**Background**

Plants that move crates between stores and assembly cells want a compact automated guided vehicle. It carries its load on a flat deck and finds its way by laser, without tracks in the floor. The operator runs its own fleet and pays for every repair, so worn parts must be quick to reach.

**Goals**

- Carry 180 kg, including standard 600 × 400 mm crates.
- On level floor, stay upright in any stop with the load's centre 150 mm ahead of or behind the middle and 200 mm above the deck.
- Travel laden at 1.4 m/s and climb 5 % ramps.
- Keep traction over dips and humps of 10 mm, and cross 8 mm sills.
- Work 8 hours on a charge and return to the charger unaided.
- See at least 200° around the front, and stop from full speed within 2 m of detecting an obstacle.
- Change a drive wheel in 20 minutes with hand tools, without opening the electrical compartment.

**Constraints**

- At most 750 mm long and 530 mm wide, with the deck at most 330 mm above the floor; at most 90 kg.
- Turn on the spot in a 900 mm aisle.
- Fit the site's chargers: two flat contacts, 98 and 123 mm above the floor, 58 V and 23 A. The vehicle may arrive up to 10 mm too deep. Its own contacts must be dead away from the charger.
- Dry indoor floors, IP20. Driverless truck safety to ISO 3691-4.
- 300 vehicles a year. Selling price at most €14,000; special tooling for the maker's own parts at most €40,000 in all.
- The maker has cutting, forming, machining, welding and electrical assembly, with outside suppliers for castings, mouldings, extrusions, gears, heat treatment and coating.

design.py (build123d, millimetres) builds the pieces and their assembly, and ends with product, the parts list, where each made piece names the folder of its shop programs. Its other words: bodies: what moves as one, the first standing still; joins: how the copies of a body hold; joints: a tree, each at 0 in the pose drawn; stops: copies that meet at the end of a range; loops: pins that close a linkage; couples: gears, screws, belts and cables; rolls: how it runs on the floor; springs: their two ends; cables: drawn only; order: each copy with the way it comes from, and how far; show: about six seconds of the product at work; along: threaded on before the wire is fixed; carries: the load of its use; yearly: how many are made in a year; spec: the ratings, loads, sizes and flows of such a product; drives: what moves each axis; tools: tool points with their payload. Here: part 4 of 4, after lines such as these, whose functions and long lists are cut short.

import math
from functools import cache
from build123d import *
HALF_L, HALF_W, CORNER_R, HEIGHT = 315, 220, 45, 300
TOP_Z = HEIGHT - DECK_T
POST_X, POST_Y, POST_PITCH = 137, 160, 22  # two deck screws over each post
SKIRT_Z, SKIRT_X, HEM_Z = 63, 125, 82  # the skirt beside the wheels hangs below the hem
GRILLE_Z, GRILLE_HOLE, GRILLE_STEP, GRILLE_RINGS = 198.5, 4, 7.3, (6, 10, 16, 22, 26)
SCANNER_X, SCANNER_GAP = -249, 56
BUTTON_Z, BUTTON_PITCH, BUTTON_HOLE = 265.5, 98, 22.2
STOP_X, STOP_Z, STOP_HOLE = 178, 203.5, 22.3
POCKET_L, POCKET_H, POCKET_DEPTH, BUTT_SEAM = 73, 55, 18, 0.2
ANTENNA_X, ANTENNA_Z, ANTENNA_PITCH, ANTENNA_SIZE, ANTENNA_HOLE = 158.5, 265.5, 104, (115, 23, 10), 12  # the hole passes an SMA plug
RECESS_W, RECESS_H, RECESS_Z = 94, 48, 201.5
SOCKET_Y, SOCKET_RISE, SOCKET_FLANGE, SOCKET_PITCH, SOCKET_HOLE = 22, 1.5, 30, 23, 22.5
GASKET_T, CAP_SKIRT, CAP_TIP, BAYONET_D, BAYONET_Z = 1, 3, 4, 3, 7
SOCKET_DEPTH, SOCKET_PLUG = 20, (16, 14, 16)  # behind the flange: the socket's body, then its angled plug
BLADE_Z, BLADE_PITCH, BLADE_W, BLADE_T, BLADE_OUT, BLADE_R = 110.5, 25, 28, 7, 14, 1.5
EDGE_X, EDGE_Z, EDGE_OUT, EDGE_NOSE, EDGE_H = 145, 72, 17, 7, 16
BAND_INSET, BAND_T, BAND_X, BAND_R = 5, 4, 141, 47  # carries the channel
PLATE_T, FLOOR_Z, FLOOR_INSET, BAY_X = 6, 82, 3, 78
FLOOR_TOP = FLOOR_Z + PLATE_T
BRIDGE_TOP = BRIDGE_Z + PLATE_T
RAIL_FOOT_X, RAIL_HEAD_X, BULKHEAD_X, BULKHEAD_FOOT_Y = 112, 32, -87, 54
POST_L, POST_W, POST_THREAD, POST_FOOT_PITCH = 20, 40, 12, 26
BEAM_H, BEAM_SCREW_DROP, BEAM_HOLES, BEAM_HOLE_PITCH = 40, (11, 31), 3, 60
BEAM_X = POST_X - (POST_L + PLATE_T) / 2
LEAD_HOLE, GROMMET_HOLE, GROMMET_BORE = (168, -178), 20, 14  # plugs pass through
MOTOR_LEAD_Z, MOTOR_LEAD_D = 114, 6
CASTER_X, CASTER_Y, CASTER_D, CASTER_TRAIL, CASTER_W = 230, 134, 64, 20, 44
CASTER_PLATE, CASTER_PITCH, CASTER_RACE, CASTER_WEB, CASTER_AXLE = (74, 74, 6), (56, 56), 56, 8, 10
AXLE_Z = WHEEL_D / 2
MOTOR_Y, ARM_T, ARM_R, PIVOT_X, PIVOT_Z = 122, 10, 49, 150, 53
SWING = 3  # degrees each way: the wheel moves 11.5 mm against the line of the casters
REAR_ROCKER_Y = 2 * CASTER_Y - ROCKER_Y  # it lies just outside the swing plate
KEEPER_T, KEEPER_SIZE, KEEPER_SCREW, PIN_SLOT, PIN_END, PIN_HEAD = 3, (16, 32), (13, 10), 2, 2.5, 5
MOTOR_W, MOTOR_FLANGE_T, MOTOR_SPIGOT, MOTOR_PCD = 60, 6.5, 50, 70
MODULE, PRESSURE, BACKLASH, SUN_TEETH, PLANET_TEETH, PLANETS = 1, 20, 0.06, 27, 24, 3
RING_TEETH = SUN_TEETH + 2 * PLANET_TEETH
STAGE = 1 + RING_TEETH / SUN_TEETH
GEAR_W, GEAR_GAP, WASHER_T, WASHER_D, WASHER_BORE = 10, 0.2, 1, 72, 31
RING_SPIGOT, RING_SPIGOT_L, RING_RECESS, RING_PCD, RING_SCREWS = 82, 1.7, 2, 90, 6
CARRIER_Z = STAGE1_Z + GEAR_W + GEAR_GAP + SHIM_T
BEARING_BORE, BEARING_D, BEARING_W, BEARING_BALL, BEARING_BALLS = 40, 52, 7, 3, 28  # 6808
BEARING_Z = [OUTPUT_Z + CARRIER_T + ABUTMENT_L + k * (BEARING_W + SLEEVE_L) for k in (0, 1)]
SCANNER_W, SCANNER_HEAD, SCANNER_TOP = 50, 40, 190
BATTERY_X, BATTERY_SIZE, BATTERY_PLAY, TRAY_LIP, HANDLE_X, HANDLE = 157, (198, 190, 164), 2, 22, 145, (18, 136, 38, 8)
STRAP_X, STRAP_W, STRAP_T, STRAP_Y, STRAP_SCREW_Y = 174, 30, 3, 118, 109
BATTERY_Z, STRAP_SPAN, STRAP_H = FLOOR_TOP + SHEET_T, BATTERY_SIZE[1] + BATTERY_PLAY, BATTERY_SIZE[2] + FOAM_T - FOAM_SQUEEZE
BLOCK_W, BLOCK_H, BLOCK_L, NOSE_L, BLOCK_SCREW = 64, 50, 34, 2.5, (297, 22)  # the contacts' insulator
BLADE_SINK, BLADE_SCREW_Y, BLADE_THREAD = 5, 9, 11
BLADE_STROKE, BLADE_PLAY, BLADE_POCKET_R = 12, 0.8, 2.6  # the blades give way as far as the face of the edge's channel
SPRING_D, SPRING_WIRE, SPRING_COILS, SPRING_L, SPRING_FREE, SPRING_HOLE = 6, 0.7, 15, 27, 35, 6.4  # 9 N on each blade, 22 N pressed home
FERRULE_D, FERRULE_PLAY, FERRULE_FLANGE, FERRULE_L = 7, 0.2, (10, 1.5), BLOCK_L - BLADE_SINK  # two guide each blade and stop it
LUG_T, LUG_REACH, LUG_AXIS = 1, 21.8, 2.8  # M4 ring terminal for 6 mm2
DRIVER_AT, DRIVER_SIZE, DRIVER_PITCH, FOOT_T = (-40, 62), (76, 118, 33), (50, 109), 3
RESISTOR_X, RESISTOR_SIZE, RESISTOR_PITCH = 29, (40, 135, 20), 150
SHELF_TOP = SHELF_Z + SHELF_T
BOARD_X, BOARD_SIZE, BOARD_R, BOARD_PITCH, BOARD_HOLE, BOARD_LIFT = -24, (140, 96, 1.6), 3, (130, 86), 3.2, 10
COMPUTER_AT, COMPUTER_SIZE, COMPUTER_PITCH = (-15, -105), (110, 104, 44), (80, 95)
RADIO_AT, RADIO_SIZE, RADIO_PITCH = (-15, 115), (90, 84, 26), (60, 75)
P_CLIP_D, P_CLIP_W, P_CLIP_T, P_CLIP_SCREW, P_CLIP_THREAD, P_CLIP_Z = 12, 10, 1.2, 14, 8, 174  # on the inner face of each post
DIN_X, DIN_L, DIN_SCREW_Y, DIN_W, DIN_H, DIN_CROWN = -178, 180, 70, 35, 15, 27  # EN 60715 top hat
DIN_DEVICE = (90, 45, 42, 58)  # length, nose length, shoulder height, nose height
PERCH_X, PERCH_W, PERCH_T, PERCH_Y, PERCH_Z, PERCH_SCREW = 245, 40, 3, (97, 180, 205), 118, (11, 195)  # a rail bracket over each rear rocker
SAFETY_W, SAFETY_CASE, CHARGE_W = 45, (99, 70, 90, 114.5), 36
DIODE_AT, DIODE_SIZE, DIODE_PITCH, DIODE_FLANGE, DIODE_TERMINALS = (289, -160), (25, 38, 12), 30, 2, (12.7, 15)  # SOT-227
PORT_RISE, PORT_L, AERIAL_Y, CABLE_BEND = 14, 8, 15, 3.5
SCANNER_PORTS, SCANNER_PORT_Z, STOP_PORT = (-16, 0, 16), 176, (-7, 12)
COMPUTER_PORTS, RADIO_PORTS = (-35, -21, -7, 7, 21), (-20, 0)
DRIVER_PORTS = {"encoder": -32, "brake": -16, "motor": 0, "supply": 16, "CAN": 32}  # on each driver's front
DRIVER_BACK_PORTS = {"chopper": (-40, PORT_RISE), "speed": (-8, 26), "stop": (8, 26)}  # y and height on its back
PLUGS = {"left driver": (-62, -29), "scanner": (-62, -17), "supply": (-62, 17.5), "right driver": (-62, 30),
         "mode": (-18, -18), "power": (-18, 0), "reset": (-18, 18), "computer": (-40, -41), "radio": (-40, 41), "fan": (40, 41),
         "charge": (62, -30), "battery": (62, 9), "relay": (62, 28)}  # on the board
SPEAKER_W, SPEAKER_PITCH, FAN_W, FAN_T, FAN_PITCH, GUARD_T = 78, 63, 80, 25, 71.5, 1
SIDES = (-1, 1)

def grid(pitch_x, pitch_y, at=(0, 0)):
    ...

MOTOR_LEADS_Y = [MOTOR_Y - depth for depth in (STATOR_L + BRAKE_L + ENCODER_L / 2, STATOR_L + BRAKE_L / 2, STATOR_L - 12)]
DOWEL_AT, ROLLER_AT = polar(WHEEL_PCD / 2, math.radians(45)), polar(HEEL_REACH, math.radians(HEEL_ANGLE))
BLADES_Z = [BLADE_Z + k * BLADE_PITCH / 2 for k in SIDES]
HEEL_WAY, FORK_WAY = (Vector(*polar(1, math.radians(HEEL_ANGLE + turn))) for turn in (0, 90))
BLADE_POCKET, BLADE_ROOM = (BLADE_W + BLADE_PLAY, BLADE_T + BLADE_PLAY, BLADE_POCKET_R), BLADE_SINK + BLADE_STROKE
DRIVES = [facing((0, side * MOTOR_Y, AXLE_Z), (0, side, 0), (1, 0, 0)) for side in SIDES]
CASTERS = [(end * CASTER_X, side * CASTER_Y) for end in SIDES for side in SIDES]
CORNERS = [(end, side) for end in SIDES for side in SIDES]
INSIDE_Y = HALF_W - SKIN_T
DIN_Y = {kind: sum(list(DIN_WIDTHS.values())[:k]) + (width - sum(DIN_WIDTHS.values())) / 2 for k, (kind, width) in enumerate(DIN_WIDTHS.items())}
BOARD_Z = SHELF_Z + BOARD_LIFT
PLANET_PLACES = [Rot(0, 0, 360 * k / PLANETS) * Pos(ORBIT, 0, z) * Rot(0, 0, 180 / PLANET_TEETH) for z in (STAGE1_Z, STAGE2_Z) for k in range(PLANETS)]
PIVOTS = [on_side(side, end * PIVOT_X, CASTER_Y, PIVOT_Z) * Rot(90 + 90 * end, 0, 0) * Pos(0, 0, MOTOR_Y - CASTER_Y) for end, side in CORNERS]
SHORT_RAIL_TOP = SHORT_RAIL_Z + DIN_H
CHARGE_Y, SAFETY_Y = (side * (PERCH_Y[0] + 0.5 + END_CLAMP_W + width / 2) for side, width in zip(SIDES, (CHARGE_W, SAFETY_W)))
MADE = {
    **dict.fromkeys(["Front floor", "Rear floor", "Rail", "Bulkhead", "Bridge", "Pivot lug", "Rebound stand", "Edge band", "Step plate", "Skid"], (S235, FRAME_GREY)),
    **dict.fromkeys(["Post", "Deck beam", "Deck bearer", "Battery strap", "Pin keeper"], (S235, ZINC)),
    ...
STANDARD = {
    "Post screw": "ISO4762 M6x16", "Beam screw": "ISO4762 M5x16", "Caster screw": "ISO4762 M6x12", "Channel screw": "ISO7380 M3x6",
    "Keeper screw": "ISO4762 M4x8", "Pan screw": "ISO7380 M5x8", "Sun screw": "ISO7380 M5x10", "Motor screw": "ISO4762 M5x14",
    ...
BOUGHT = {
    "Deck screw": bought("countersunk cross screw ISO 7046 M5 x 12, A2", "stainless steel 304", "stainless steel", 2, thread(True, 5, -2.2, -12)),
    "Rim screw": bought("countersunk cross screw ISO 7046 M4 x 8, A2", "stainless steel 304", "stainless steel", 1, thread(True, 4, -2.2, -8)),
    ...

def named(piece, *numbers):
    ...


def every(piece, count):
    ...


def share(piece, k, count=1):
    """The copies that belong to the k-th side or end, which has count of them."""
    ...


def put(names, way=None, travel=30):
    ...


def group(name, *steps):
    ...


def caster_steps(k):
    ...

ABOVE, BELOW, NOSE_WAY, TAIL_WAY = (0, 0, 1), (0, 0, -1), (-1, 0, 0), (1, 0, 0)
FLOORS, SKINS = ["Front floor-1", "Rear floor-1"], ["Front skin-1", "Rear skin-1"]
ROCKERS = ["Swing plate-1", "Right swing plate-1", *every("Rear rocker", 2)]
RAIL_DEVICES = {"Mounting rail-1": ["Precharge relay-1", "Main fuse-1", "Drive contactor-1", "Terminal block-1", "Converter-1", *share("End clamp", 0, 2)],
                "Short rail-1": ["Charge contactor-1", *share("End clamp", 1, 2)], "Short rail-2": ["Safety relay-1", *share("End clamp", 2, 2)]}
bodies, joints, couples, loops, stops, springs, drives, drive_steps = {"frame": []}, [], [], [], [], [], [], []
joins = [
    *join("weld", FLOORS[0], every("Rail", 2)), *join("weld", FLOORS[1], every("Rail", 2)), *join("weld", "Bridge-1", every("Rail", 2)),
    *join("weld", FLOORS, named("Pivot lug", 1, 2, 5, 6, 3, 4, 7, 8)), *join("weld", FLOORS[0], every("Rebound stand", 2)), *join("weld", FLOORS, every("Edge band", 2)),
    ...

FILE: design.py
for k, (name, side) in enumerate(zip(("left", "right"), SIDES)):
    def one(piece):
        return f"{piece}-{k + 1}"

    def hinge(joint, on, moves, x=0.0, y=0.0, z=0.0, place=DRIVES[k], **words):
        at = (place * Pos(x, y, z)).position
        joints.append({"name": f"{name} {joint}", "type": "hinge", "on": on, "moves": moves, "at": list(at), "axis": [0, -1, 0], **words})

    def mesh(follows, drive, ratio, *between):
        couples.append({"follows": f"{name} {follows}", "drive": f"{name} {drive}", "ratio": ratio, "between": list(between)})

    outward, inward = (0, side, 0), (0, -side, 0)
    arm, rotor, carrier, wheel, rear = (f"{name} {link}" for link in ("arm", "rotor", "carrier", "wheel", "rear rocker"))
    planets, cups, needles, pins, shims = (share(piece, k, 2 * PLANETS) for piece in ("Planet", "Needle cup", "Needles", "Planet pin", "Planet shim"))
    outers, balls, inners, sleeves = (share(f"Bearing {piece}", k, 2) for piece in ("outer ring", "balls", "inner ring", "sleeve"))
    washers, bushes, dowels = (share(piece, k, 2) for piece in ("Thrust washer", "Pivot bush", "Ring dowel"))
    motor = [one(f"Motor {piece}") for piece in ("stator", "brake", "encoder", "shaft")]
    bodies[arm] = [ROCKERS[k], *map(one, ("Pivot boss", "Caster seat", "Caster plate", "Rebound pad", "O-ring", "Ring gear", "Bearing housing", "Shaft seal")),
                   one("Track roller"), one("Roller nut"), *motor[:3], *bushes, *dowels, *outers, *balls, washers[0], *share("Motor screw", k, 4),
                   *share("Housing screw", k, RING_SCREWS), *share("Caster screw", k, 4)]
    bodies[rotor] = [motor[3], *map(one, ("Key", "Input sun", "Sun cap", "Sun screw"))]
    bodies[carrier] = [one("Carrier"), one("Second sun"), washers[1], *pins[:PLANETS], *needles[:PLANETS], *shims[:PLANETS]]
    bodies[wheel] = [*map(one, ("Output shaft", "Wheel rim", "Tyre", "Wheel dowel")), *inners, *sleeves, *pins[PLANETS:], *needles[PLANETS:],
                     *shims[PLANETS:], *share("Wheel screw", k, 4)]
    bodies[rear] = [ROCKERS[k + 2], *[f"{piece}-{k + 3}" for piece in ("Pivot boss", "Caster seat", "Caster plate")],
                    *share("Pivot bush", k + 2, 2), *share("Caster screw", k + 2, 4)]
    hinge("suspension", "frame", arm, z=ARM_T, place=PIVOTS[k], range=[-SWING, SWING])
    hinge("equaliser", "frame", rear, z=ARM_T, place=PIVOTS[k + 2])
    loops.append({"between": [rear, arm], "type": "slot", "at": [ROLLER_AT[0], side * REAR_ROCKER_Y, AXLE_Z + ROLLER_AT[1]], "axis": [0, -1, 0],
                  "along": [FORK_WAY.X, 0, FORK_WAY.Y]})
    hinge("wheel", arm, wheel, z=sum(BEARING_Z) / 2 + BEARING_W / 2)
    hinge("carrier", arm, carrier, z=CARRIER_Z)
    hinge("rotor", arm, rotor)
    for n, place in enumerate(PLANET_PLACES):
        link = "carrier" if n < PLANETS else "wheel"
        bodies[f"{name} planet {n + 1}"] = [planets[n], cups[n]]
        hinge(f"planet {n + 1}", f"{name} {link}", f"{name} planet {n + 1}", *(place.position + Vector(0, 0, GEAR_W / 2)))
        mesh(f"planet {n + 1}", link, -RING_TEETH / PLANET_TEETH, planets[n], one("Ring gear"))
    mesh("carrier", "wheel", STAGE, one("Second sun"), planets[PLANETS])
    mesh("rotor", "carrier", STAGE, one("Input sun"), planets[0])
    stops += [{"joint": f"{name} suspension", "at": SWING, "between": [ROCKERS[k], one("Bump buffer")]},
              {"joint": f"{name} suspension", "at": -SWING, "between": [one("Rebound pad"), one("Rebound stand")]}]
    # 1.27 N m rated and 3.8 peak at 3000 rpm, through 14.27 : 1 at 92 %
    drives.append({"joint": f"{name} wheel", "by": [motor[0], motor[3]], "rated": 16.5, "peak": 49, "speed": 1260, "brake": True})

    def planet_steps(numbers):
        """Each planet is meshed by itself, in sight; the carrier's pins then find their needles."""
        for n in numbers:
            yield group(f"{name} planet {n + 1}", put(planets[n]), put([cups[n], needles[n]], outward))
            yield put(f"@{name} planet {n + 1}", outward, 40)

    def rocker_steps(n, collar, back):
        plain, collared = share("Pivot bush", n, 2)
        return [put(ROCKERS[n]), put(f"Pivot boss-{n + 1}", collar, 50), put(f"Caster seat-{n + 1}", BELOW), put(plain, back), put(collared, collar)]

    def pin_steps(n):
        return [put(f"Pivot pin-{n + 1}", outward, 80), {"put": [f"Pin keeper-{n + 1}"], "path": [[0, 0, -PIN_SLOT - 1], [0, side * 30, 0]]},
                put(share("Keeper screw", n, 2), outward)]

    # The fork is slid over the roller on the bench, and a jig lifts both rockers into their lugs together
    drive_steps += [
        group(f"{name} drive",
              *rocker_steps(k, outward, inward), put(one("Track roller"), outward), put(one("Roller nut"), inward),
              put(one("O-ring"), inward), group(f"{name} motor", put(motor), put(one("Key"), TAIL_WAY)), put(f"@{name} motor", inward, 50),
              put(share("Motor screw", k, 4), inward, 120), put(one("Input sun"), outward, 40), put(one("Sun cap"), outward), put(one("Sun screw"), outward),
              put(washers[0], outward, 40),
              group(f"{name} ring", put(one("Ring gear")), put(dowels[0], inward), put(dowels[1], outward)), put(f"@{name} ring", outward, 40),
              *planet_steps(range(PLANETS)),
              group(f"{name} first stage", put(one("Carrier")), put(pins[:PLANETS], inward), put(one("Second sun"), outward), put(shims[:PLANETS], inward)),
              put(f"@{name} first stage", outward, 40), put(washers[1], outward), *planet_steps(range(PLANETS, 2 * PLANETS)),
              group(f"{name} output",
                    put(one("Output shaft")), put(pins[PLANETS:], inward),
                    group(f"{name} housing", put(one("Bearing housing")), put([outers[0], balls[0], inners[0]], inward)),
                    put(f"@{name} housing", outward, 60), put(sleeves[0], outward, 40), put([outers[1], balls[1], inners[1]], outward),
                    put(one("Shaft seal"), outward), put(sleeves[1], outward), put(one("Wheel dowel"), outward), put(shims[PLANETS:], inward)),
              put(f"@{name} output", outward), put(share("Housing screw", k, RING_SCREWS), outward, 60),
              group(f"{name} tyred rim", put(one("Wheel rim")),
                    {"put": [one("Tyre")], "in_place": "poured"}),  # it is pressed and cured onto the primed rim in its mould
              put(f"@{name} tyred rim", outward, 60), put(share("Wheel screw", k, 4), outward),
              put(one("Rebound pad"), ABOVE), *caster_steps(k),
              group(rear, *rocker_steps(k + 2, inward, outward), *caster_steps(k + 2)), put(f"@{rear}", (-FORK_WAY.X, 0, -FORK_WAY.Y), 40)),
        put(one("Bump buffer"), BELOW), put(f"@{name} drive", BELOW, 160), *pin_steps(k), *pin_steps(k + 2),
    ]

for n, (name, z) in enumerate(zip(("lower blade", "upper blade"), BLADES_Z), 1):
    bodies[name] = [f"Contact blade-{n}", f"Cable lug-{n}", *named("Contact ferrule", n, n + 2), *named("Blade screw", n, n + 2)]
    joints.append({"name": name, "type": "slide", "on": "frame", "moves": name, "at": [HALF_L - BLADE_ROOM, 0, z], "axis": list(NOSE_WAY), "range": [0, BLADE_STROKE]})
    stops += [{"joint": name, "at": at, "between": [f"{piece}-{n}", "Contact insulator-1"]} for at, piece in ((0, "Contact ferrule"), (BLADE_STROKE, "Contact blade"))]
    springs.append({"copy": f"Blade spring-{n}", "from": ["frame", [HALF_L - BLADE_SINK - SPRING_L, 0, z]], "to": [name, [HALF_L - BLADE_SINK, 0, z]]})

caster_names = [f"{end} {side} caster" for end in ("front", "rear") for side in ("left", "right")]
floor_wheels = [["left wheel", "Tyre-1"], ["right wheel", "Tyre-2"]]
for n, (name, (x, y), on) in enumerate(zip(caster_names, CASTERS, ("left arm", "right arm", "left rear rocker", "right rear rocker")), 1):
    bodies[name] = [f"Caster fork-{n}"]
    joints.append({"name": f"{name} swivel", "type": "hinge", "on": on, "moves": name, "at": [x, y, FLOOR_Z - CASTER_PLATE[2]], "axis": [0, 0, 1]})
    for twin, copy, side in zip((f"{name} wheel 1", f"{name} wheel 2"), share("Caster wheels", n - 1, 2), SIDES):
        bodies[twin] = [copy]
        joints.append({"name": twin, "type": "hinge", "on": name, "moves": twin, "axis": [0, -1, 0],
                       "at": [x - CASTER_TRAIL, y + side * (CASTER_W + CASTER_WEB) / 4, CASTER_D / 2]})
        floor_wheels.append([twin, copy])

LEFT, RIGHT = (0, -1, 0), (0, 1, 0)
WAYS = (LEFT, RIGHT)
channel_ways = [LEFT] * 2 + [RIGHT] * 2 + [TAIL_WAY] * 3
order = [
    put(FLOORS), put(every("Rail", 2), ABOVE), put("Bulkhead-1", ABOVE, 60), put("Bridge-1", ABOVE), put("Wheel arch-1", LEFT, 110), put("Wheel arch-2", RIGHT, 110),
    put(every("Rebound stand", 2), ABOVE), put(every("Edge band", 2), BELOW), put(every("Step plate", 4), BELOW), put(every("Pivot lug", 8), BELOW),
    put(every("Skid", 2), BELOW),
    *[step for k, end in enumerate(SIDES) for step in (
        put(f"Edge channel-{k + 1}", BELOW),
        *[put(screw, [end * v for v in way], 15) for screw, way in zip(share("Channel screw", k, 7), channel_ways)],
        {"put": [f"Safety edge-{k + 1}"], "in_place": "threaded"})],
    put(every("Grommet", 2), ABOVE, 15),
    *[step for n in range(4) for step in (
        group(f"post {n + 1}", put(f"Post-{n + 1}"), put(f"Cable clip-{n + 1}", WAYS[1 - n % 2]), put(f"Clip screw-{n + 1}", WAYS[1 - n % 2])),
        put(f"@post {n + 1}", ABOVE))],
    put(every("Post screw", 8), BELOW),
    *drive_steps, put(every("Lead grommet", 6), NOSE_WAY, 15), put("Belly pan-1", BELOW, 60), put(every("Pan screw", 4), BELOW),
    *[step for n in range(4) for step in (
        group(f"cover bracket {n + 1}", put(f"Cover bracket-{n + 1}"), put([*share("Bracket nut", n, 2), f"Bracket nut-{n + 9}"], WAYS[1 - n % 2], 10)),
        put(f"@cover bracket {n + 1}", WAYS[n % 2]))],
    put(every("Bracket screw", 8), ABOVE),
    group("contact block", put("Contact insulator-1"), put(every("Blade spring", 2), TAIL_WAY, 40), put(every("Contact blade", 2), TAIL_WAY),
          put(every("Contact ferrule", 4), NOSE_WAY, 40), put(every("Cable lug", 2), NOSE_WAY), put(every("Blade screw", 4), NOSE_WAY, 50)),
    put("@contact block", ABOVE), put(every("Insulator screw", 2), BELOW),
    put("Charge diode-1", ABOVE), put(every("Diode screw", 2), ABOVE), put(every("Rail bracket", 2), ABOVE), put(every("Rail bracket screw", 4), ABOVE),
    put(list(RAIL_DEVICES), ABOVE), put(every("Mounting rail screw", 6), ABOVE), *[put(device, ABOVE, 80) for devices in RAIL_DEVICES.values() for device in devices],
    group("scanner", put("Scanner bracket-1"), put("Scanner-1", ABOVE), put(every("Scanner screw", 4), BELOW)),
    put("@scanner", ABOVE), put(every("Scanner bracket screw", 4), ABOVE),
    put(every("Servo driver", 2), ABOVE), put(every("Driver screw", 8), ABOVE), put("Brake resistor-1", ABOVE), put(every("Resistor screw", 2), ABOVE),
    put(every("Pillar", 4), ABOVE), put(every("Cable duct", 2), ABOVE),
    group("electronics", put("Electronics tray-1"), put(every("Tray nut", 8) + every("Board standoff", 4), BELOW, 15), put("Control board-1", ABOVE),
          put(every("Board screw", 4), ABOVE), put(["Computer-1", "Wireless client-1"], ABOVE), put(every("Unit screw", 8), ABOVE)),
    put("@electronics", ABOVE, 60), put(every("Tray screw", 4), ABOVE),
    put("Battery tray-1", ABOVE, 220), put("Battery-1", ABOVE, 220),
    group("strap", put("Battery strap-1"), put("Battery pad-1", BELOW, STRAP_H)), put("@strap", ABOVE, 220), put(every("Strap screw", 2), ABOVE),
    put(every("Deck beam", 2), ABOVE, 50), put(share("Beam screw", 0, 4), TAIL_WAY), put(share("Beam screw", 1, 4), NOSE_WAY),
    put(named("Grommet", 3, 4, 5), TAIL_WAY, 15),
    group("front cover", put(SKINS[0]),
          group("slot", put("Slot floor-1"), put("Slot wall-1", ABOVE), put("Slot roof-1", ABOVE)), put("@slot", NOSE_WAY, 200),
          put("Front brow-1", ABOVE, 60), put("Cover rim-1", ABOVE), put(share("Cover foot", 0, 2), TAIL_WAY),
          *[put(f"{piece}-{k + 1}", WAYS[1 - k]) for piece in ("Panel tab", "Tab nut") for k in (0, 1)], *[put(f"Port plug-{k + 1}", WAYS[k], 15) for k in (0, 1)],
          *[put([f"{piece}-{n}" for piece in ("Push button", "Button ring", "Button face")], NOSE_WAY, 45) for n in (1, 2)],
          put(["Power switch-1", "Power switch ring-1", "Power switch face-1"], NOSE_WAY, 45), put(every("Button nut", 3), TAIL_WAY, 45)),
    put("@front cover", ABOVE, 250),
    group("rear cover", put(SKINS[1]), put("Cover rim-2", ABOVE), put("Socket pocket-1", NOSE_WAY), put(share("Cover foot", 1, 2), NOSE_WAY),
          *[put(f"{piece}-{n}", WAYS[1 - k]) for k in (0, 1) for piece, n in (("Stop pocket wall", k + 1), ("Stop pocket base", k + 1), ("Panel tab", k + 3))],
          put(every("Socket nut", 8), NOSE_WAY),
          *[step for k in (0, 1) for step in (
              put([f"Tab nut-{k + 3}", *share("Antenna nut", k, 2)], WAYS[1 - k]), put(f"Antenna-{k + 1}", WAYS[k]), put(share("Antenna screw", k, 2), WAYS[k]),
              put([f"Stop body-{k + 1}", f"Stop head-{k + 1}"], WAYS[k], 45), put(f"Stop nut-{k + 1}", WAYS[1 - k]), put(f"Stop contacts-{k + 1}", WAYS[1 - k]))],
          put(["Debug gasket-1", "Charge gasket-1"], TAIL_WAY), put(["Debug socket-1", "Charge socket-1"], TAIL_WAY, 60),
          put(every("Socket screw", 8), TAIL_WAY), put(["Debug cap-1", "Charge cap-1"], TAIL_WAY)),
    {"put": ["@rear cover"], "path": [[BLADE_OUT + 2, 0, 0], [0, 0, 250]]},
    *[put(share("Cover screw", n, 2), WAYS[n % 2]) for n in range(4)],
    group("left panel", put("Side panel-1"), put(every("Speaker stud", 4), RIGHT), put("Speaker-1", RIGHT), put(every("Speaker nut", 4), RIGHT)),
    group("right panel", put("Side panel-2"), put(every("Fan stud", 4), LEFT), put(["Fan frame-1", "Fan rotor-1"], LEFT, 40),
          put("Fan guard-1", LEFT), put(every("Fan nut", 4), LEFT)),
    put("@left panel", LEFT, 60), put("@right panel", RIGHT, 60), put("Wheel panel-1", LEFT), put("Wheel panel-2", RIGHT),
    put(named("Panel screw", 1, 3, 5, 7), LEFT), put(named("Panel screw", 2, 4, 6, 8), RIGHT),
    put(every("Deck bearer", 2), ABOVE, 45), put("Deck-1", ABOVE), put(every("Deck screw", 8) + every("Rim screw", 8), ABOVE),
]


def cable(d, finish, *corners, moving=None):
    """A cable along its corners, each rounded; its first point may ride on a moving body."""
    points = [Vector(*corner) for corner in corners]
    ways = [(b - a).normalized() for a, b in zip(points, points[1:])]
    line = [(points[0], ways[0])]
    for point, before, after in zip(points[1:], ways, ways[1:]):
        tangent = CABLE_BEND * d * math.tan(math.radians(before.get_angle(after)) / 2)
        line += [(point - before * tangent, before), (point + after * tangent, after)]
    through = [["frame", list(point), list(way)] for point, way in [*line, (points[-1], ways[-1])]]
    if moving:
        through[0][0] = moving
        del through[1:4]  # it hangs free as far as its third corner
    return {"d": d, "finish": finish, "through": through}


def rise(x, y, z, height):
    """The two corners of a cable that leaves a terminal upward."""
    return [(x, y, z), (x, y, height)]


def level(x, y, z, *corners):
    return [(x, y, z), *[(*corner, z) for corner in corners]]


def lead(d, finish, start, *rest, moving=None):
    """A cable from one terminal's corners, over single corners, to another terminal's."""
    return cable(d, finish, *start, *rest[:-1], *rest[-1][::-1], moving=moving)


def at_board(plug, height):
    return rise(BOARD_X + PLUGS[plug][0], PLUGS[plug][1], BOARD_Z + BOARD_SIZE[2], height)


def at_rail(kind, x, y, height):
    """A terminal on a rail device, at x from the rail and y from the device's middle."""
    length, nose, shoulder, top = DIN_DEVICE
    return rise(DIN_X + x, DIN_Y[kind] + y, FLOOR_TOP + DIN_H + (top if abs(x) < nose / 2 else shoulder), height)


def at_port(unit, size, z, y, x):
    """The two corners of a cable that leaves a socket on a unit's front, as far as x."""
    return level(unit[0] - size[0] / 2 - PORT_L, y, z + PORT_RISE, (x, y))


def driver_y(side, port):
    """Both drivers are the same unit and face the same way, so their sockets lie in the same order."""
    return side * DRIVER_AT[1] + DRIVER_PORTS[port]


def at_driver(side, port, x):
    return at_port(DRIVER_AT, DRIVER_SIZE, BRIDGE_TOP, driver_y(side, port), x)


def behind_driver(side, port, x):
    y, height = side * DRIVER_AT[1] + DRIVER_BACK_PORTS[port][0], DRIVER_BACK_PORTS[port][1]
    return level(DRIVER_AT[0] + DRIVER_SIZE[0] / 2 + PORT_L, y, BRIDGE_TOP + height, (x, y))


def at_relay(end, y, z, x):
    """A terminal on the safety relay's front or rear end, and the corner at x from which its lead comes."""
    return level(PERCH_X + end * SAFETY_CASE[0] / 2, y, z, (x, y))


def at_charger(x, y, height):
    """A terminal on the charge contactor's shoulders."""
    return rise(PERCH_X + x, CHARGE_Y + y, SHORT_RAIL_TOP + DIN_DEVICE[2], height)


def at_diode(k, height):
    return rise(DIODE_AT[0] + k * DIODE_TERMINALS[0] / 2, DIODE_AT[1] + k * DIODE_TERMINALS[1] / 2, FLOOR_TOP + DIODE_SIZE[2], height)

def at_computer(port, x):
    return at_port(COMPUTER_AT, COMPUTER_SIZE, SHELF_TOP, COMPUTER_AT[1] + COMPUTER_PORTS[port], x)


def at_radio(port, x):
    return at_port(RADIO_AT, RADIO_SIZE, SHELF_TOP, RADIO_AT[1] + RADIO_PORTS[port], x)


def at_scanner(port, x):
    return level(SCANNER_X + SCANNER_W / 2 + PORT_L, SCANNER_PORTS[port], SCANNER_PORT_Z, (x, SCANNER_PORTS[port]))


def at_panel(x, y, height):
    """From a unit on a side panel, through a hanging loop that lets the panel be laid aside."""
    near, far, low = PANEL_LOOP
    return [*level(x, y, GRILLE_Z, (near, y)), *level(near, y, low, (far, y)), (far, y, height)]


def at_edge(end, height):
    """From one end of a safety edge, between band and step plate, and up through the grommet."""
    y, gap = -HALF_W - EDGE_OUT / 2, (BAND_X + SKIRT_X) / 2
    below = [(end * x, end * y, EDGE_Z - 2) for x, y in ((EDGE_X, y), (gap, y), (gap, -190), LEAD_HOLE)]
    return [*below, (*below[-1][:2], height)]


RED, BLACK, ORANGE, GREEN = "#c0281e rubber", "black rubber", "#e2711d rubber", "#2e7d46 rubber"
GREY, BLUE, YELLOW = "grey rubber", "#2f66b3 rubber", "#e6c21a rubber"
PACK_X, PACK_TOP = BATTERY_X - BATTERY_SIZE[0] / 2, BATTERY_Z + BATTERY_SIZE[2]
BEAM_Z, LUG_X, LUG_Y = TOP_Z - BEAM_H / 2, HALF_L - BLOCK_L - FERRULE_FLANGE[1] - LUG_AXIS, BLADE_SCREW_Y + LUG_REACH
SOCKET_X, SOCKET_Z = HALF_L - POCKET_DEPTH + GASKET_T - SOCKET_DEPTH - SOCKET_PLUG[2] / 2, RECESS_Z + SOCKET_RISE
STOP_BACK, CLIP_LANE = HALF_W - POCKET_DEPTH - 45, POST_Y - POST_W / 2 - P_CLIP_T - P_CLIP_D / 2
AERIAL_X, UNIT_PORT_Z = RADIO_AT[0] + RADIO_SIZE[0] / 2 + PORT_L, SHELF_TOP + PORT_RISE
DEBUG_X, DEBUG_Y = COMPUTER_AT[0] + COMPUTER_SIZE[0] / 2 + PORT_L, COMPUTER_AT[1] + COMPUTER_PORTS[1]
CHARGE_PORT_X, PORT_LANE = PACK_X + BATTERY_SIZE[0] - 20, PACK_TOP + 7
CLIP_LANES = grid(3.6, 3.6, (CLIP_LANE, P_CLIP_Z))  # y and z of four leads in a clip
EDGE_LANE, DEBUG_LANE, SIDE_LANE, AERIAL_LANE = LEAD_HOLE[1], -102, 107, 203  # y of the lengthwise runs
MOTOR_LOOPS, DRIVER_DROP, SCANNER_RISER, AERIAL_CROSS, STOP_CROSS, TAIL_CROSS = (-127.5, -120.5, -113.5), -116, -172, 52, 285, 306  # x of the other runs
LINK_Z, CROSS_Z, LOW_ARCH, HIGH_ARCH, PANEL_LOOP = 165, 192, 232, 250, (-88, -112, 130)

# Rails
#   51.2 V, 24 A rated and 55 A for seconds: battery, 32 A main fuse and distribution block, in 6 mm2; from the block to the drive
#     contactor and the converter. The battery gives it only while the latching power switch closes its switch input
#   51.2 V drive rail, 2 x 11 A rated, 2 x 27 A peak: drive contactor to each servo driver, 2 x 2.5 mm2. The precharge relay
#     lies across the contactor and fills the drivers' capacitors through 22 ohm, with 2.7 A at most
#   58.4 V docking rail, 23 A: blades, both poles of the charge contactor, blocking diode, the battery's fused 30 A charging port, in 6 mm2.
#     The diode keeps the blades dead even if the contactor welds; it loses 14 W into the rear floor while it charges
#   58.4 V hand charging, 20 A: charge socket to the same port, 2.5 mm2; it works with the robot off or the battery flat
#   24 V, 4.2 A (2.6 A used): converter to the control board, which feeds computer, scanner, radio, safety relay, drivers' logic, fan and lamps
#   24 V brake rail, 2 x 0.3 A: from a safety output of the relay to each driver's brake output, which has no other supply
#   5 V, 1 A and 3.3 V, 0.3 A: made on the control board
# Loads and inputs
#   each motor (11 A rated, 33 A peak), brake (24 V 0.3 A) and encoder (5 V): its own cable to the servo driver above it
#   servo drivers: CAN and logic supply from the control board. The stop lead brings two STO channels, quick stop, brake release and the
#     brake rail from the safety relay; the speed lead takes the encoder's buffered A and B tracks back to it
#   braking resistor: the left driver's chopper puts it on the common drive rail at 62 V, where it takes 820 W
#   reset and mode buttons: optocoupler inputs of the board, and through it inputs of the safety relay; power switch: through the board
#     to the battery's switch input; the three buttons' lamps and the fan: transistor outputs of the board; battery management: CAN
#   charge contactor: its coil lies between a safety output of the relay and a transistor of the board; its mirror contact goes to the relay,
#     and the voltage on its blade side to an optocoupler input of the board
#   scanner, radio and debug socket: Ethernet to the computer; antennas: coaxial leads to the radio; speaker: the computer's amplifier
# Stop circuit
#   the safety relay reads both stop buttons (two channels, in series), both edges, the scanner's two field outputs, both encoders and the
#     mirror contacts. By the wheels' measured speed it selects the scanner's field, and it trips if they run faster than that field allows:
#       1.54 m/s: 1.8 m, 1 m/s: 1 m, 0.5 m/s: 0.5 m, 0.1 m/s (at a station or wall): 0.25 m
#     Each is 0.083 m to the bumper's nose, 0.16 s to react, braking at 1 m/s2 with 10 % to spare, and 0.1 m for the scanner's tolerance.
#     The tyres hold that ramp from a friction of 0.37, wherever the load stands, and from 0.6 down a 5 % slope
#   backward, where only the edge guards, it holds each wheel to 0.08 m/s: the robot stands after 8 mm, or 11 mm down a 5 % slope, within the
#     rubber's 14 mm and the blades' 12. Forward down a slope the control keeps to 0.8 m/s, as the spring brakes alone give only 0.66 m/s2 there
#   field or stop button (SS1): quick stop makes the motors brake into battery and resistor while the relay watches the ramp; STO and the
#     spring brakes follow at standstill, or at once if the ramp is missed. After a field stop the robot goes on by itself when the field has
#     been clear for 2 s; a stop button also drops the contactor, and needs the reset button
#   edge, overspeed or loss of supply: STO, brake rail and contactor drop at once, without any firmware. Only then do the brakes slip;
#     after each such stop and at each start, each motor pushes 0.5 N m against its closed brake while the relay watches the encoder
#   on reset the relay checks all three mirror contacts, precharges for 0.3 s, closes the contactor, then gives STO and brakes
#   pushing by hand: with the drives off, the relay opens both brakes only while the mode button is held, below 0.5 m/s and with no stop
#     button pressed. With a flat battery the hand charger gives the supply
#   docking: the relay feeds the charge contactor's coil only at standstill with STO off, and gives STO again only when its mirror contact shows
#     it open; the board closes it only while it sees the charger's voltage on the blades, and checks that they are dead once the charger is off
# Power runs in the left duct, the stop circuit in the right, the buttons' leads through the front beam. The covers are wired on the bench,
# and their leads end in plugs under the deck. Only its own leads lie on the battery, and none passes through the tray
cables = [
    # Battery, fuse and distribution, through the left duct and the front left clip
    *[lead(5.5, colour, level(PACK_X + x, -38, PACK_TOP + 8, (PACK_X + x, -CLIP_LANE)), *level(PACK_X + x, -CLIP_LANE, P_CLIP_Z + over, (turn, -CLIP_LANE)),
           at_rail(kind, 26, 0, P_CLIP_Z + over)) for colour, x, over, turn, kind in ((RED, 36, -3, -162, "fuse"), (BLACK, 20, 3, -170, "terminal"))],
    lead(5.5, RED, at_rail("fuse", -41, 0, LINK_Z), at_rail("terminal", -41, -4, LINK_Z)),
    lead(4, GREY, at_rail("terminal", -41, 5, LINK_Z), at_rail("converter", -41, 0, LINK_Z)),
    *[lead(4.5, colour, at_rail("terminal", row, -4, LINK_Z - 4), at_rail("drive", row, -10, LINK_Z - 4)) for colour, row in ((RED, -34), (BLACK, -27))],
    # Precharge relay across the drive contactor, contactor to the drivers, chopper to the resistor
    *[lead(3.5, GREY, at_rail("precharge", row, 0, LINK_Z - 7), at_rail("drive", row, -15, LINK_Z - 7)) for row in (-30, 33)],
    lead(6, BLACK, at_rail("drive", 39, -10, LINK_Z + 12), at_driver(-1, "supply", DRIVER_DROP + 24)),
    lead(6, BLACK, at_rail("drive", 37, 10, LINK_Z + 10), (DIN_X + 37, driver_y(1, "supply"), LINK_Z + 10), at_driver(1, "supply", DRIVER_DROP + 16)),
    lead(4, BLACK, level(RESISTOR_X + 10, -RESISTOR_SIZE[1] / 2, BRIDGE_TOP + PORT_RISE), behind_driver(-1, "chopper", RESISTOR_X + 10)),
    # Blades to the charge contactor, in arches that give with their stroke; on through the diode to the charging port; charge socket to that port
    *[lead(5.5, colour, level(LUG_X, -LUG_Y, z, (LUG_X, riser)), (LUG_X, riser, height), at_charger(32, y, height), moving=name)
      for name, colour, z, riser, y, height in (("upper blade", RED, BLADES_Z[1], -51, -9, 212), ("lower blade", BLACK, BLADES_Z[0], -60, 9, 200))],
    lead(5.5, RED, at_charger(-32, -9, 222), at_diode(-1, 222)),
    lead(5.5, RED, at_diode(1, PORT_LANE), level(CHARGE_PORT_X + 5, SOCKET_Y - 10, PORT_LANE, (CHARGE_PORT_X + 5, -SIDE_LANE))),
    lead(5.5, BLACK, at_charger(-32, 9, PORT_LANE), level(CHARGE_PORT_X - 5, SOCKET_Y - 10, PORT_LANE, (CHARGE_PORT_X - 5, -SIDE_LANE / 2))),
    *[lead(3.5, colour, rise(SOCKET_X, y, SOCKET_Z + SOCKET_PLUG[1] / 2, PORT_LANE), level(CHARGE_PORT_X + 10, y, PORT_LANE))
      for colour, y in ((RED, SOCKET_Y - 3), (BLACK, SOCKET_Y + 3))],
    # Encoder, brake and motor leads flex as far as the bulkhead's grommets, then loop round the bridge's front edge, one outside the other
    *[lead(MOTOR_LEAD_D, colour, rise(-MOTOR_W / 2 - 5, side * y, AXLE_Z + height, MOTOR_LEAD_Z), (BULKHEAD_X + PLATE_T, side * y, MOTOR_LEAD_Z),
           (loop, side * y, MOTOR_LEAD_Z), at_driver(side, port, loop), moving=f"{name} arm") for name, side in zip(("left", "right"), SIDES)
      for port, y, loop, colour, height in zip(("encoder", "brake", "motor"), MOTOR_LEADS_Y, MOTOR_LOOPS, (GREEN, BLACK, ORANGE), (11, 10, 13))],
    # Control board to the drivers, the rail devices and the units
    *[lead(4, GREY, at_board(f"{name} driver", LOW_ARCH), (DRIVER_DROP, side * 45, LOW_ARCH), *way, at_driver(side, "CAN", DRIVER_DROP))
      for name, side, way in (("left", -1, []), ("right", 1, level(DRIVER_DROP, 45, CROSS_Z + 4, (DRIVER_DROP, driver_y(1, "CAN")))))],
    lead(4, GREY, at_board("supply", LOW_ARCH + 6), (-128, PLUGS["supply"][1], LOW_ARCH + 6), at_rail("converter", 28, 5, 210)),
    lead(4, GREY, at_board("relay", HIGH_ARCH), (BOARD_X + PLUGS["relay"][0], SIDE_LANE, HIGH_ARCH), (BEAM_X, SIDE_LANE, HIGH_ARCH),
         at_relay(-1, SIDE_LANE, LOW_ARCH - 12, STRAP_X)),
    lead(4, GREY, at_board("charge", HIGH_ARCH), *level(BOARD_X + PLUGS["charge"][0], -SIDE_LANE, HIGH_ARCH, (BEAM_X - 14, -SIDE_LANE)),
         level(PERCH_X - DIN_DEVICE[0] / 2, -CLIP_LANE, P_CLIP_Z, (BEAM_X - 14, -CLIP_LANE))),
    lead(3, GREY, at_board("scanner", LOW_ARCH + 11), (SCANNER_RISER, SCANNER_PORTS[1], LOW_ARCH + 11), at_scanner(1, SCANNER_RISER)),
    lead(4, GREY, at_board("computer", HIGH_ARCH), (-100, COMPUTER_AT[1] + COMPUTER_PORTS[2], HIGH_ARCH), at_computer(2, -100)),
    lead(3, GREY, at_board("radio", LOW_ARCH + 8), (-88, RADIO_AT[1] + RADIO_PORTS[0], LOW_ARCH + 8), at_radio(0, -88)),
    lead(3, BLACK, at_board("fan", HIGH_ARCH + 2), at_panel(-FAN_W / 2, INSIDE_Y - FAN_T / 2, HIGH_ARCH + 2)),
    lead(4, GREY, at_board("battery", PACK_TOP + 7), [(PACK_X + 10, PLUGS["battery"][1], PACK_TOP + 7)]),
    *[lead(4, GREY, at_board(plug, BEAM_Z), *level(-100, k * BEAM_HOLE_PITCH, BEAM_Z, (-160, k * BEAM_HOLE_PITCH)),
           level(38 - HALF_L, k * BUTTON_PITCH, BUTTON_Z, (-240, k * BUTTON_PITCH))) for k, plug in zip((-1, 0, 1), ("mode", "power", "reset"))],
    # Computer to the scanner, the radio, the debug socket and the speaker
    lead(4, BLUE, at_computer(4, -135), (SCANNER_RISER, SCANNER_PORTS[0], UNIT_PORT_Z), at_scanner(0, SCANNER_RISER)),
    lead(4, BLUE, at_computer(3, -110), *level(-110, COMPUTER_AT[1] + COMPUTER_PORTS[3], HIGH_ARCH, (-110, RADIO_AT[1])), at_radio(1, -110)),
    lead(4, BLUE, level(DEBUG_X, DEBUG_Y, UNIT_PORT_Z, (DEBUG_X + 8, DEBUG_Y), (PACK_X + 16, DEBUG_LANE)),
         level(SOCKET_X, -SOCKET_Y - SOCKET_PLUG[0] / 2, SOCKET_Z, (SOCKET_X, DEBUG_LANE))),
    lead(3, BLACK, at_computer(0, PANEL_LOOP[1]), at_panel(-25, 30 - INSIDE_Y, UNIT_PORT_Z)),
    # Antennas: their leads pass outside the rear posts
    *[lead(2.8, BLACK, level(AERIAL_X, RADIO_AT[1] + side * AERIAL_Y, UNIT_PORT_Z, (AERIAL_CROSS, RADIO_AT[1] + side * AERIAL_Y)),
           (AERIAL_CROSS, side * AERIAL_LANE, LOW_ARCH), (BEAM_X, side * AERIAL_LANE, ANTENNA_Z),
           level(ANTENNA_X, side * HALF_W, ANTENNA_Z, (ANTENNA_X, side * AERIAL_LANE))) for side in SIDES],
    # The safety relay: stop to stop behind the battery and on to it, the rear edge and the charge contactor's mirror contact along the tail
    lead(4.5, YELLOW, *[[*level(STOP_X + 15, y, STOP_Z, (STOP_X + 35, y)), (STOP_CROSS, y, BEAM_Z)] for y in (-STOP_BACK - 16, STOP_BACK + 16)]),
    lead(4.5, YELLOW, level(STOP_X + STOP_PORT[0], STOP_BACK - PORT_L, STOP_Z - STOP_PORT[1]), at_relay(-1, SAFETY_Y, STOP_Z - STOP_PORT[1], STOP_X + STOP_PORT[0])),
    lead(3, BLACK, at_edge(1, LINK_Z - 7), (TAIL_CROSS, EDGE_LANE, LINK_Z - 7), at_relay(1, SAFETY_Y, LINK_Z - 7, TAIL_CROSS)),
    lead(3, YELLOW, level(PERCH_X + DIN_DEVICE[0] / 2, CHARGE_Y, LINK_Z, (TAIL_CROSS, CHARGE_Y)), at_relay(1, SAFETY_Y, LINK_Z, TAIL_CROSS)),
    # Through the right duct and clips: the front edge, the scanner's field outputs and select inputs, coils and mirror contacts of the drive rail
    *[lead(3, colour, start(z), at_relay(-1, y, z, x)) for (y, z), (colour, x, start) in zip(CLIP_LANES, (
        (YELLOW, DIN_X - 15, lambda z: at_scanner(2, DIN_X - 15)), (YELLOW, DIN_X + 18, lambda z: at_rail("drive", 18, 0, z)),
        (BLACK, -LEAD_HOLE[0], lambda z: at_edge(-1, z)), (YELLOW, DIN_X + 13, lambda z: at_rail("precharge", 13, 0, z))))],
    # Each driver's stop and speed lead, over the resistor and along the battery
    *[lead(4, colour, behind_driver(side, port, x), at_relay(-1, SIDE_LANE, z, x))
      for side, port, colour, x, z in ((1, "stop", YELLOW, 20, 170), (1, "speed", GREEN, 25, 175), (-1, "stop", YELLOW, 30, 180), (-1, "speed", GREEN, 35, 185))],
]

RUN = 800


def swivels(angle):
    return {f"{name} swivel": angle * side for name, (_, side) in zip(caster_names, CORNERS)}


show = [
    {"move": {"roll": RUN / 5, **swivels(180)}, "seconds": 1}, {"move": {"roll": RUN}, "seconds": 1.8},
    {"light": True, "seconds": 0.5}, {"move": {"roll": 4 * RUN / 5, **swivels(0)}, "seconds": 1}, {"move": {"roll": 0}, "seconds": 1.8},
]

product = {
    "name": "Compact laser-navigation AGV",
    "yearly": 300,
    "pieces": {**{name: {"folder": name.lower().replace(" ", "_"), "material": material, "finish": finish} for name, (material, finish) in MADE.items()},
               **{name: {"bought": size} for name, size in STANDARD.items()}, **BOUGHT},
    "bodies": bodies, "joins": joins, "joints": joints, "couples": couples, "loops": loops, "stops": stops, "springs": springs, "drives": drives,
    "rolls": {"along": [-1, 0, 0], "wheels": floor_wheels},
    "tools": [{"on": "Deck-1", "at": [0, 0, HEIGHT], "payload_kg": 180}],
    "carries": [{"on": ["Deck-1"], "newtons": 1770}],
    "cables": cables,
    "order": order,
    "show": show,
    "spec": {"grams": 75000,
             "size": [2 * (HALF_L + EDGE_OUT), 2 * (HALF_W + EDGE_OUT), HEIGHT],
             "volts": 51.2, "watts": 140, "run_hours": 8,  # the mean draw over a shift
             "ip": 20,
             "loads": [{"joint": drive["joint"], "newton_metres": drive["peak"]} for drive in drives]},
}
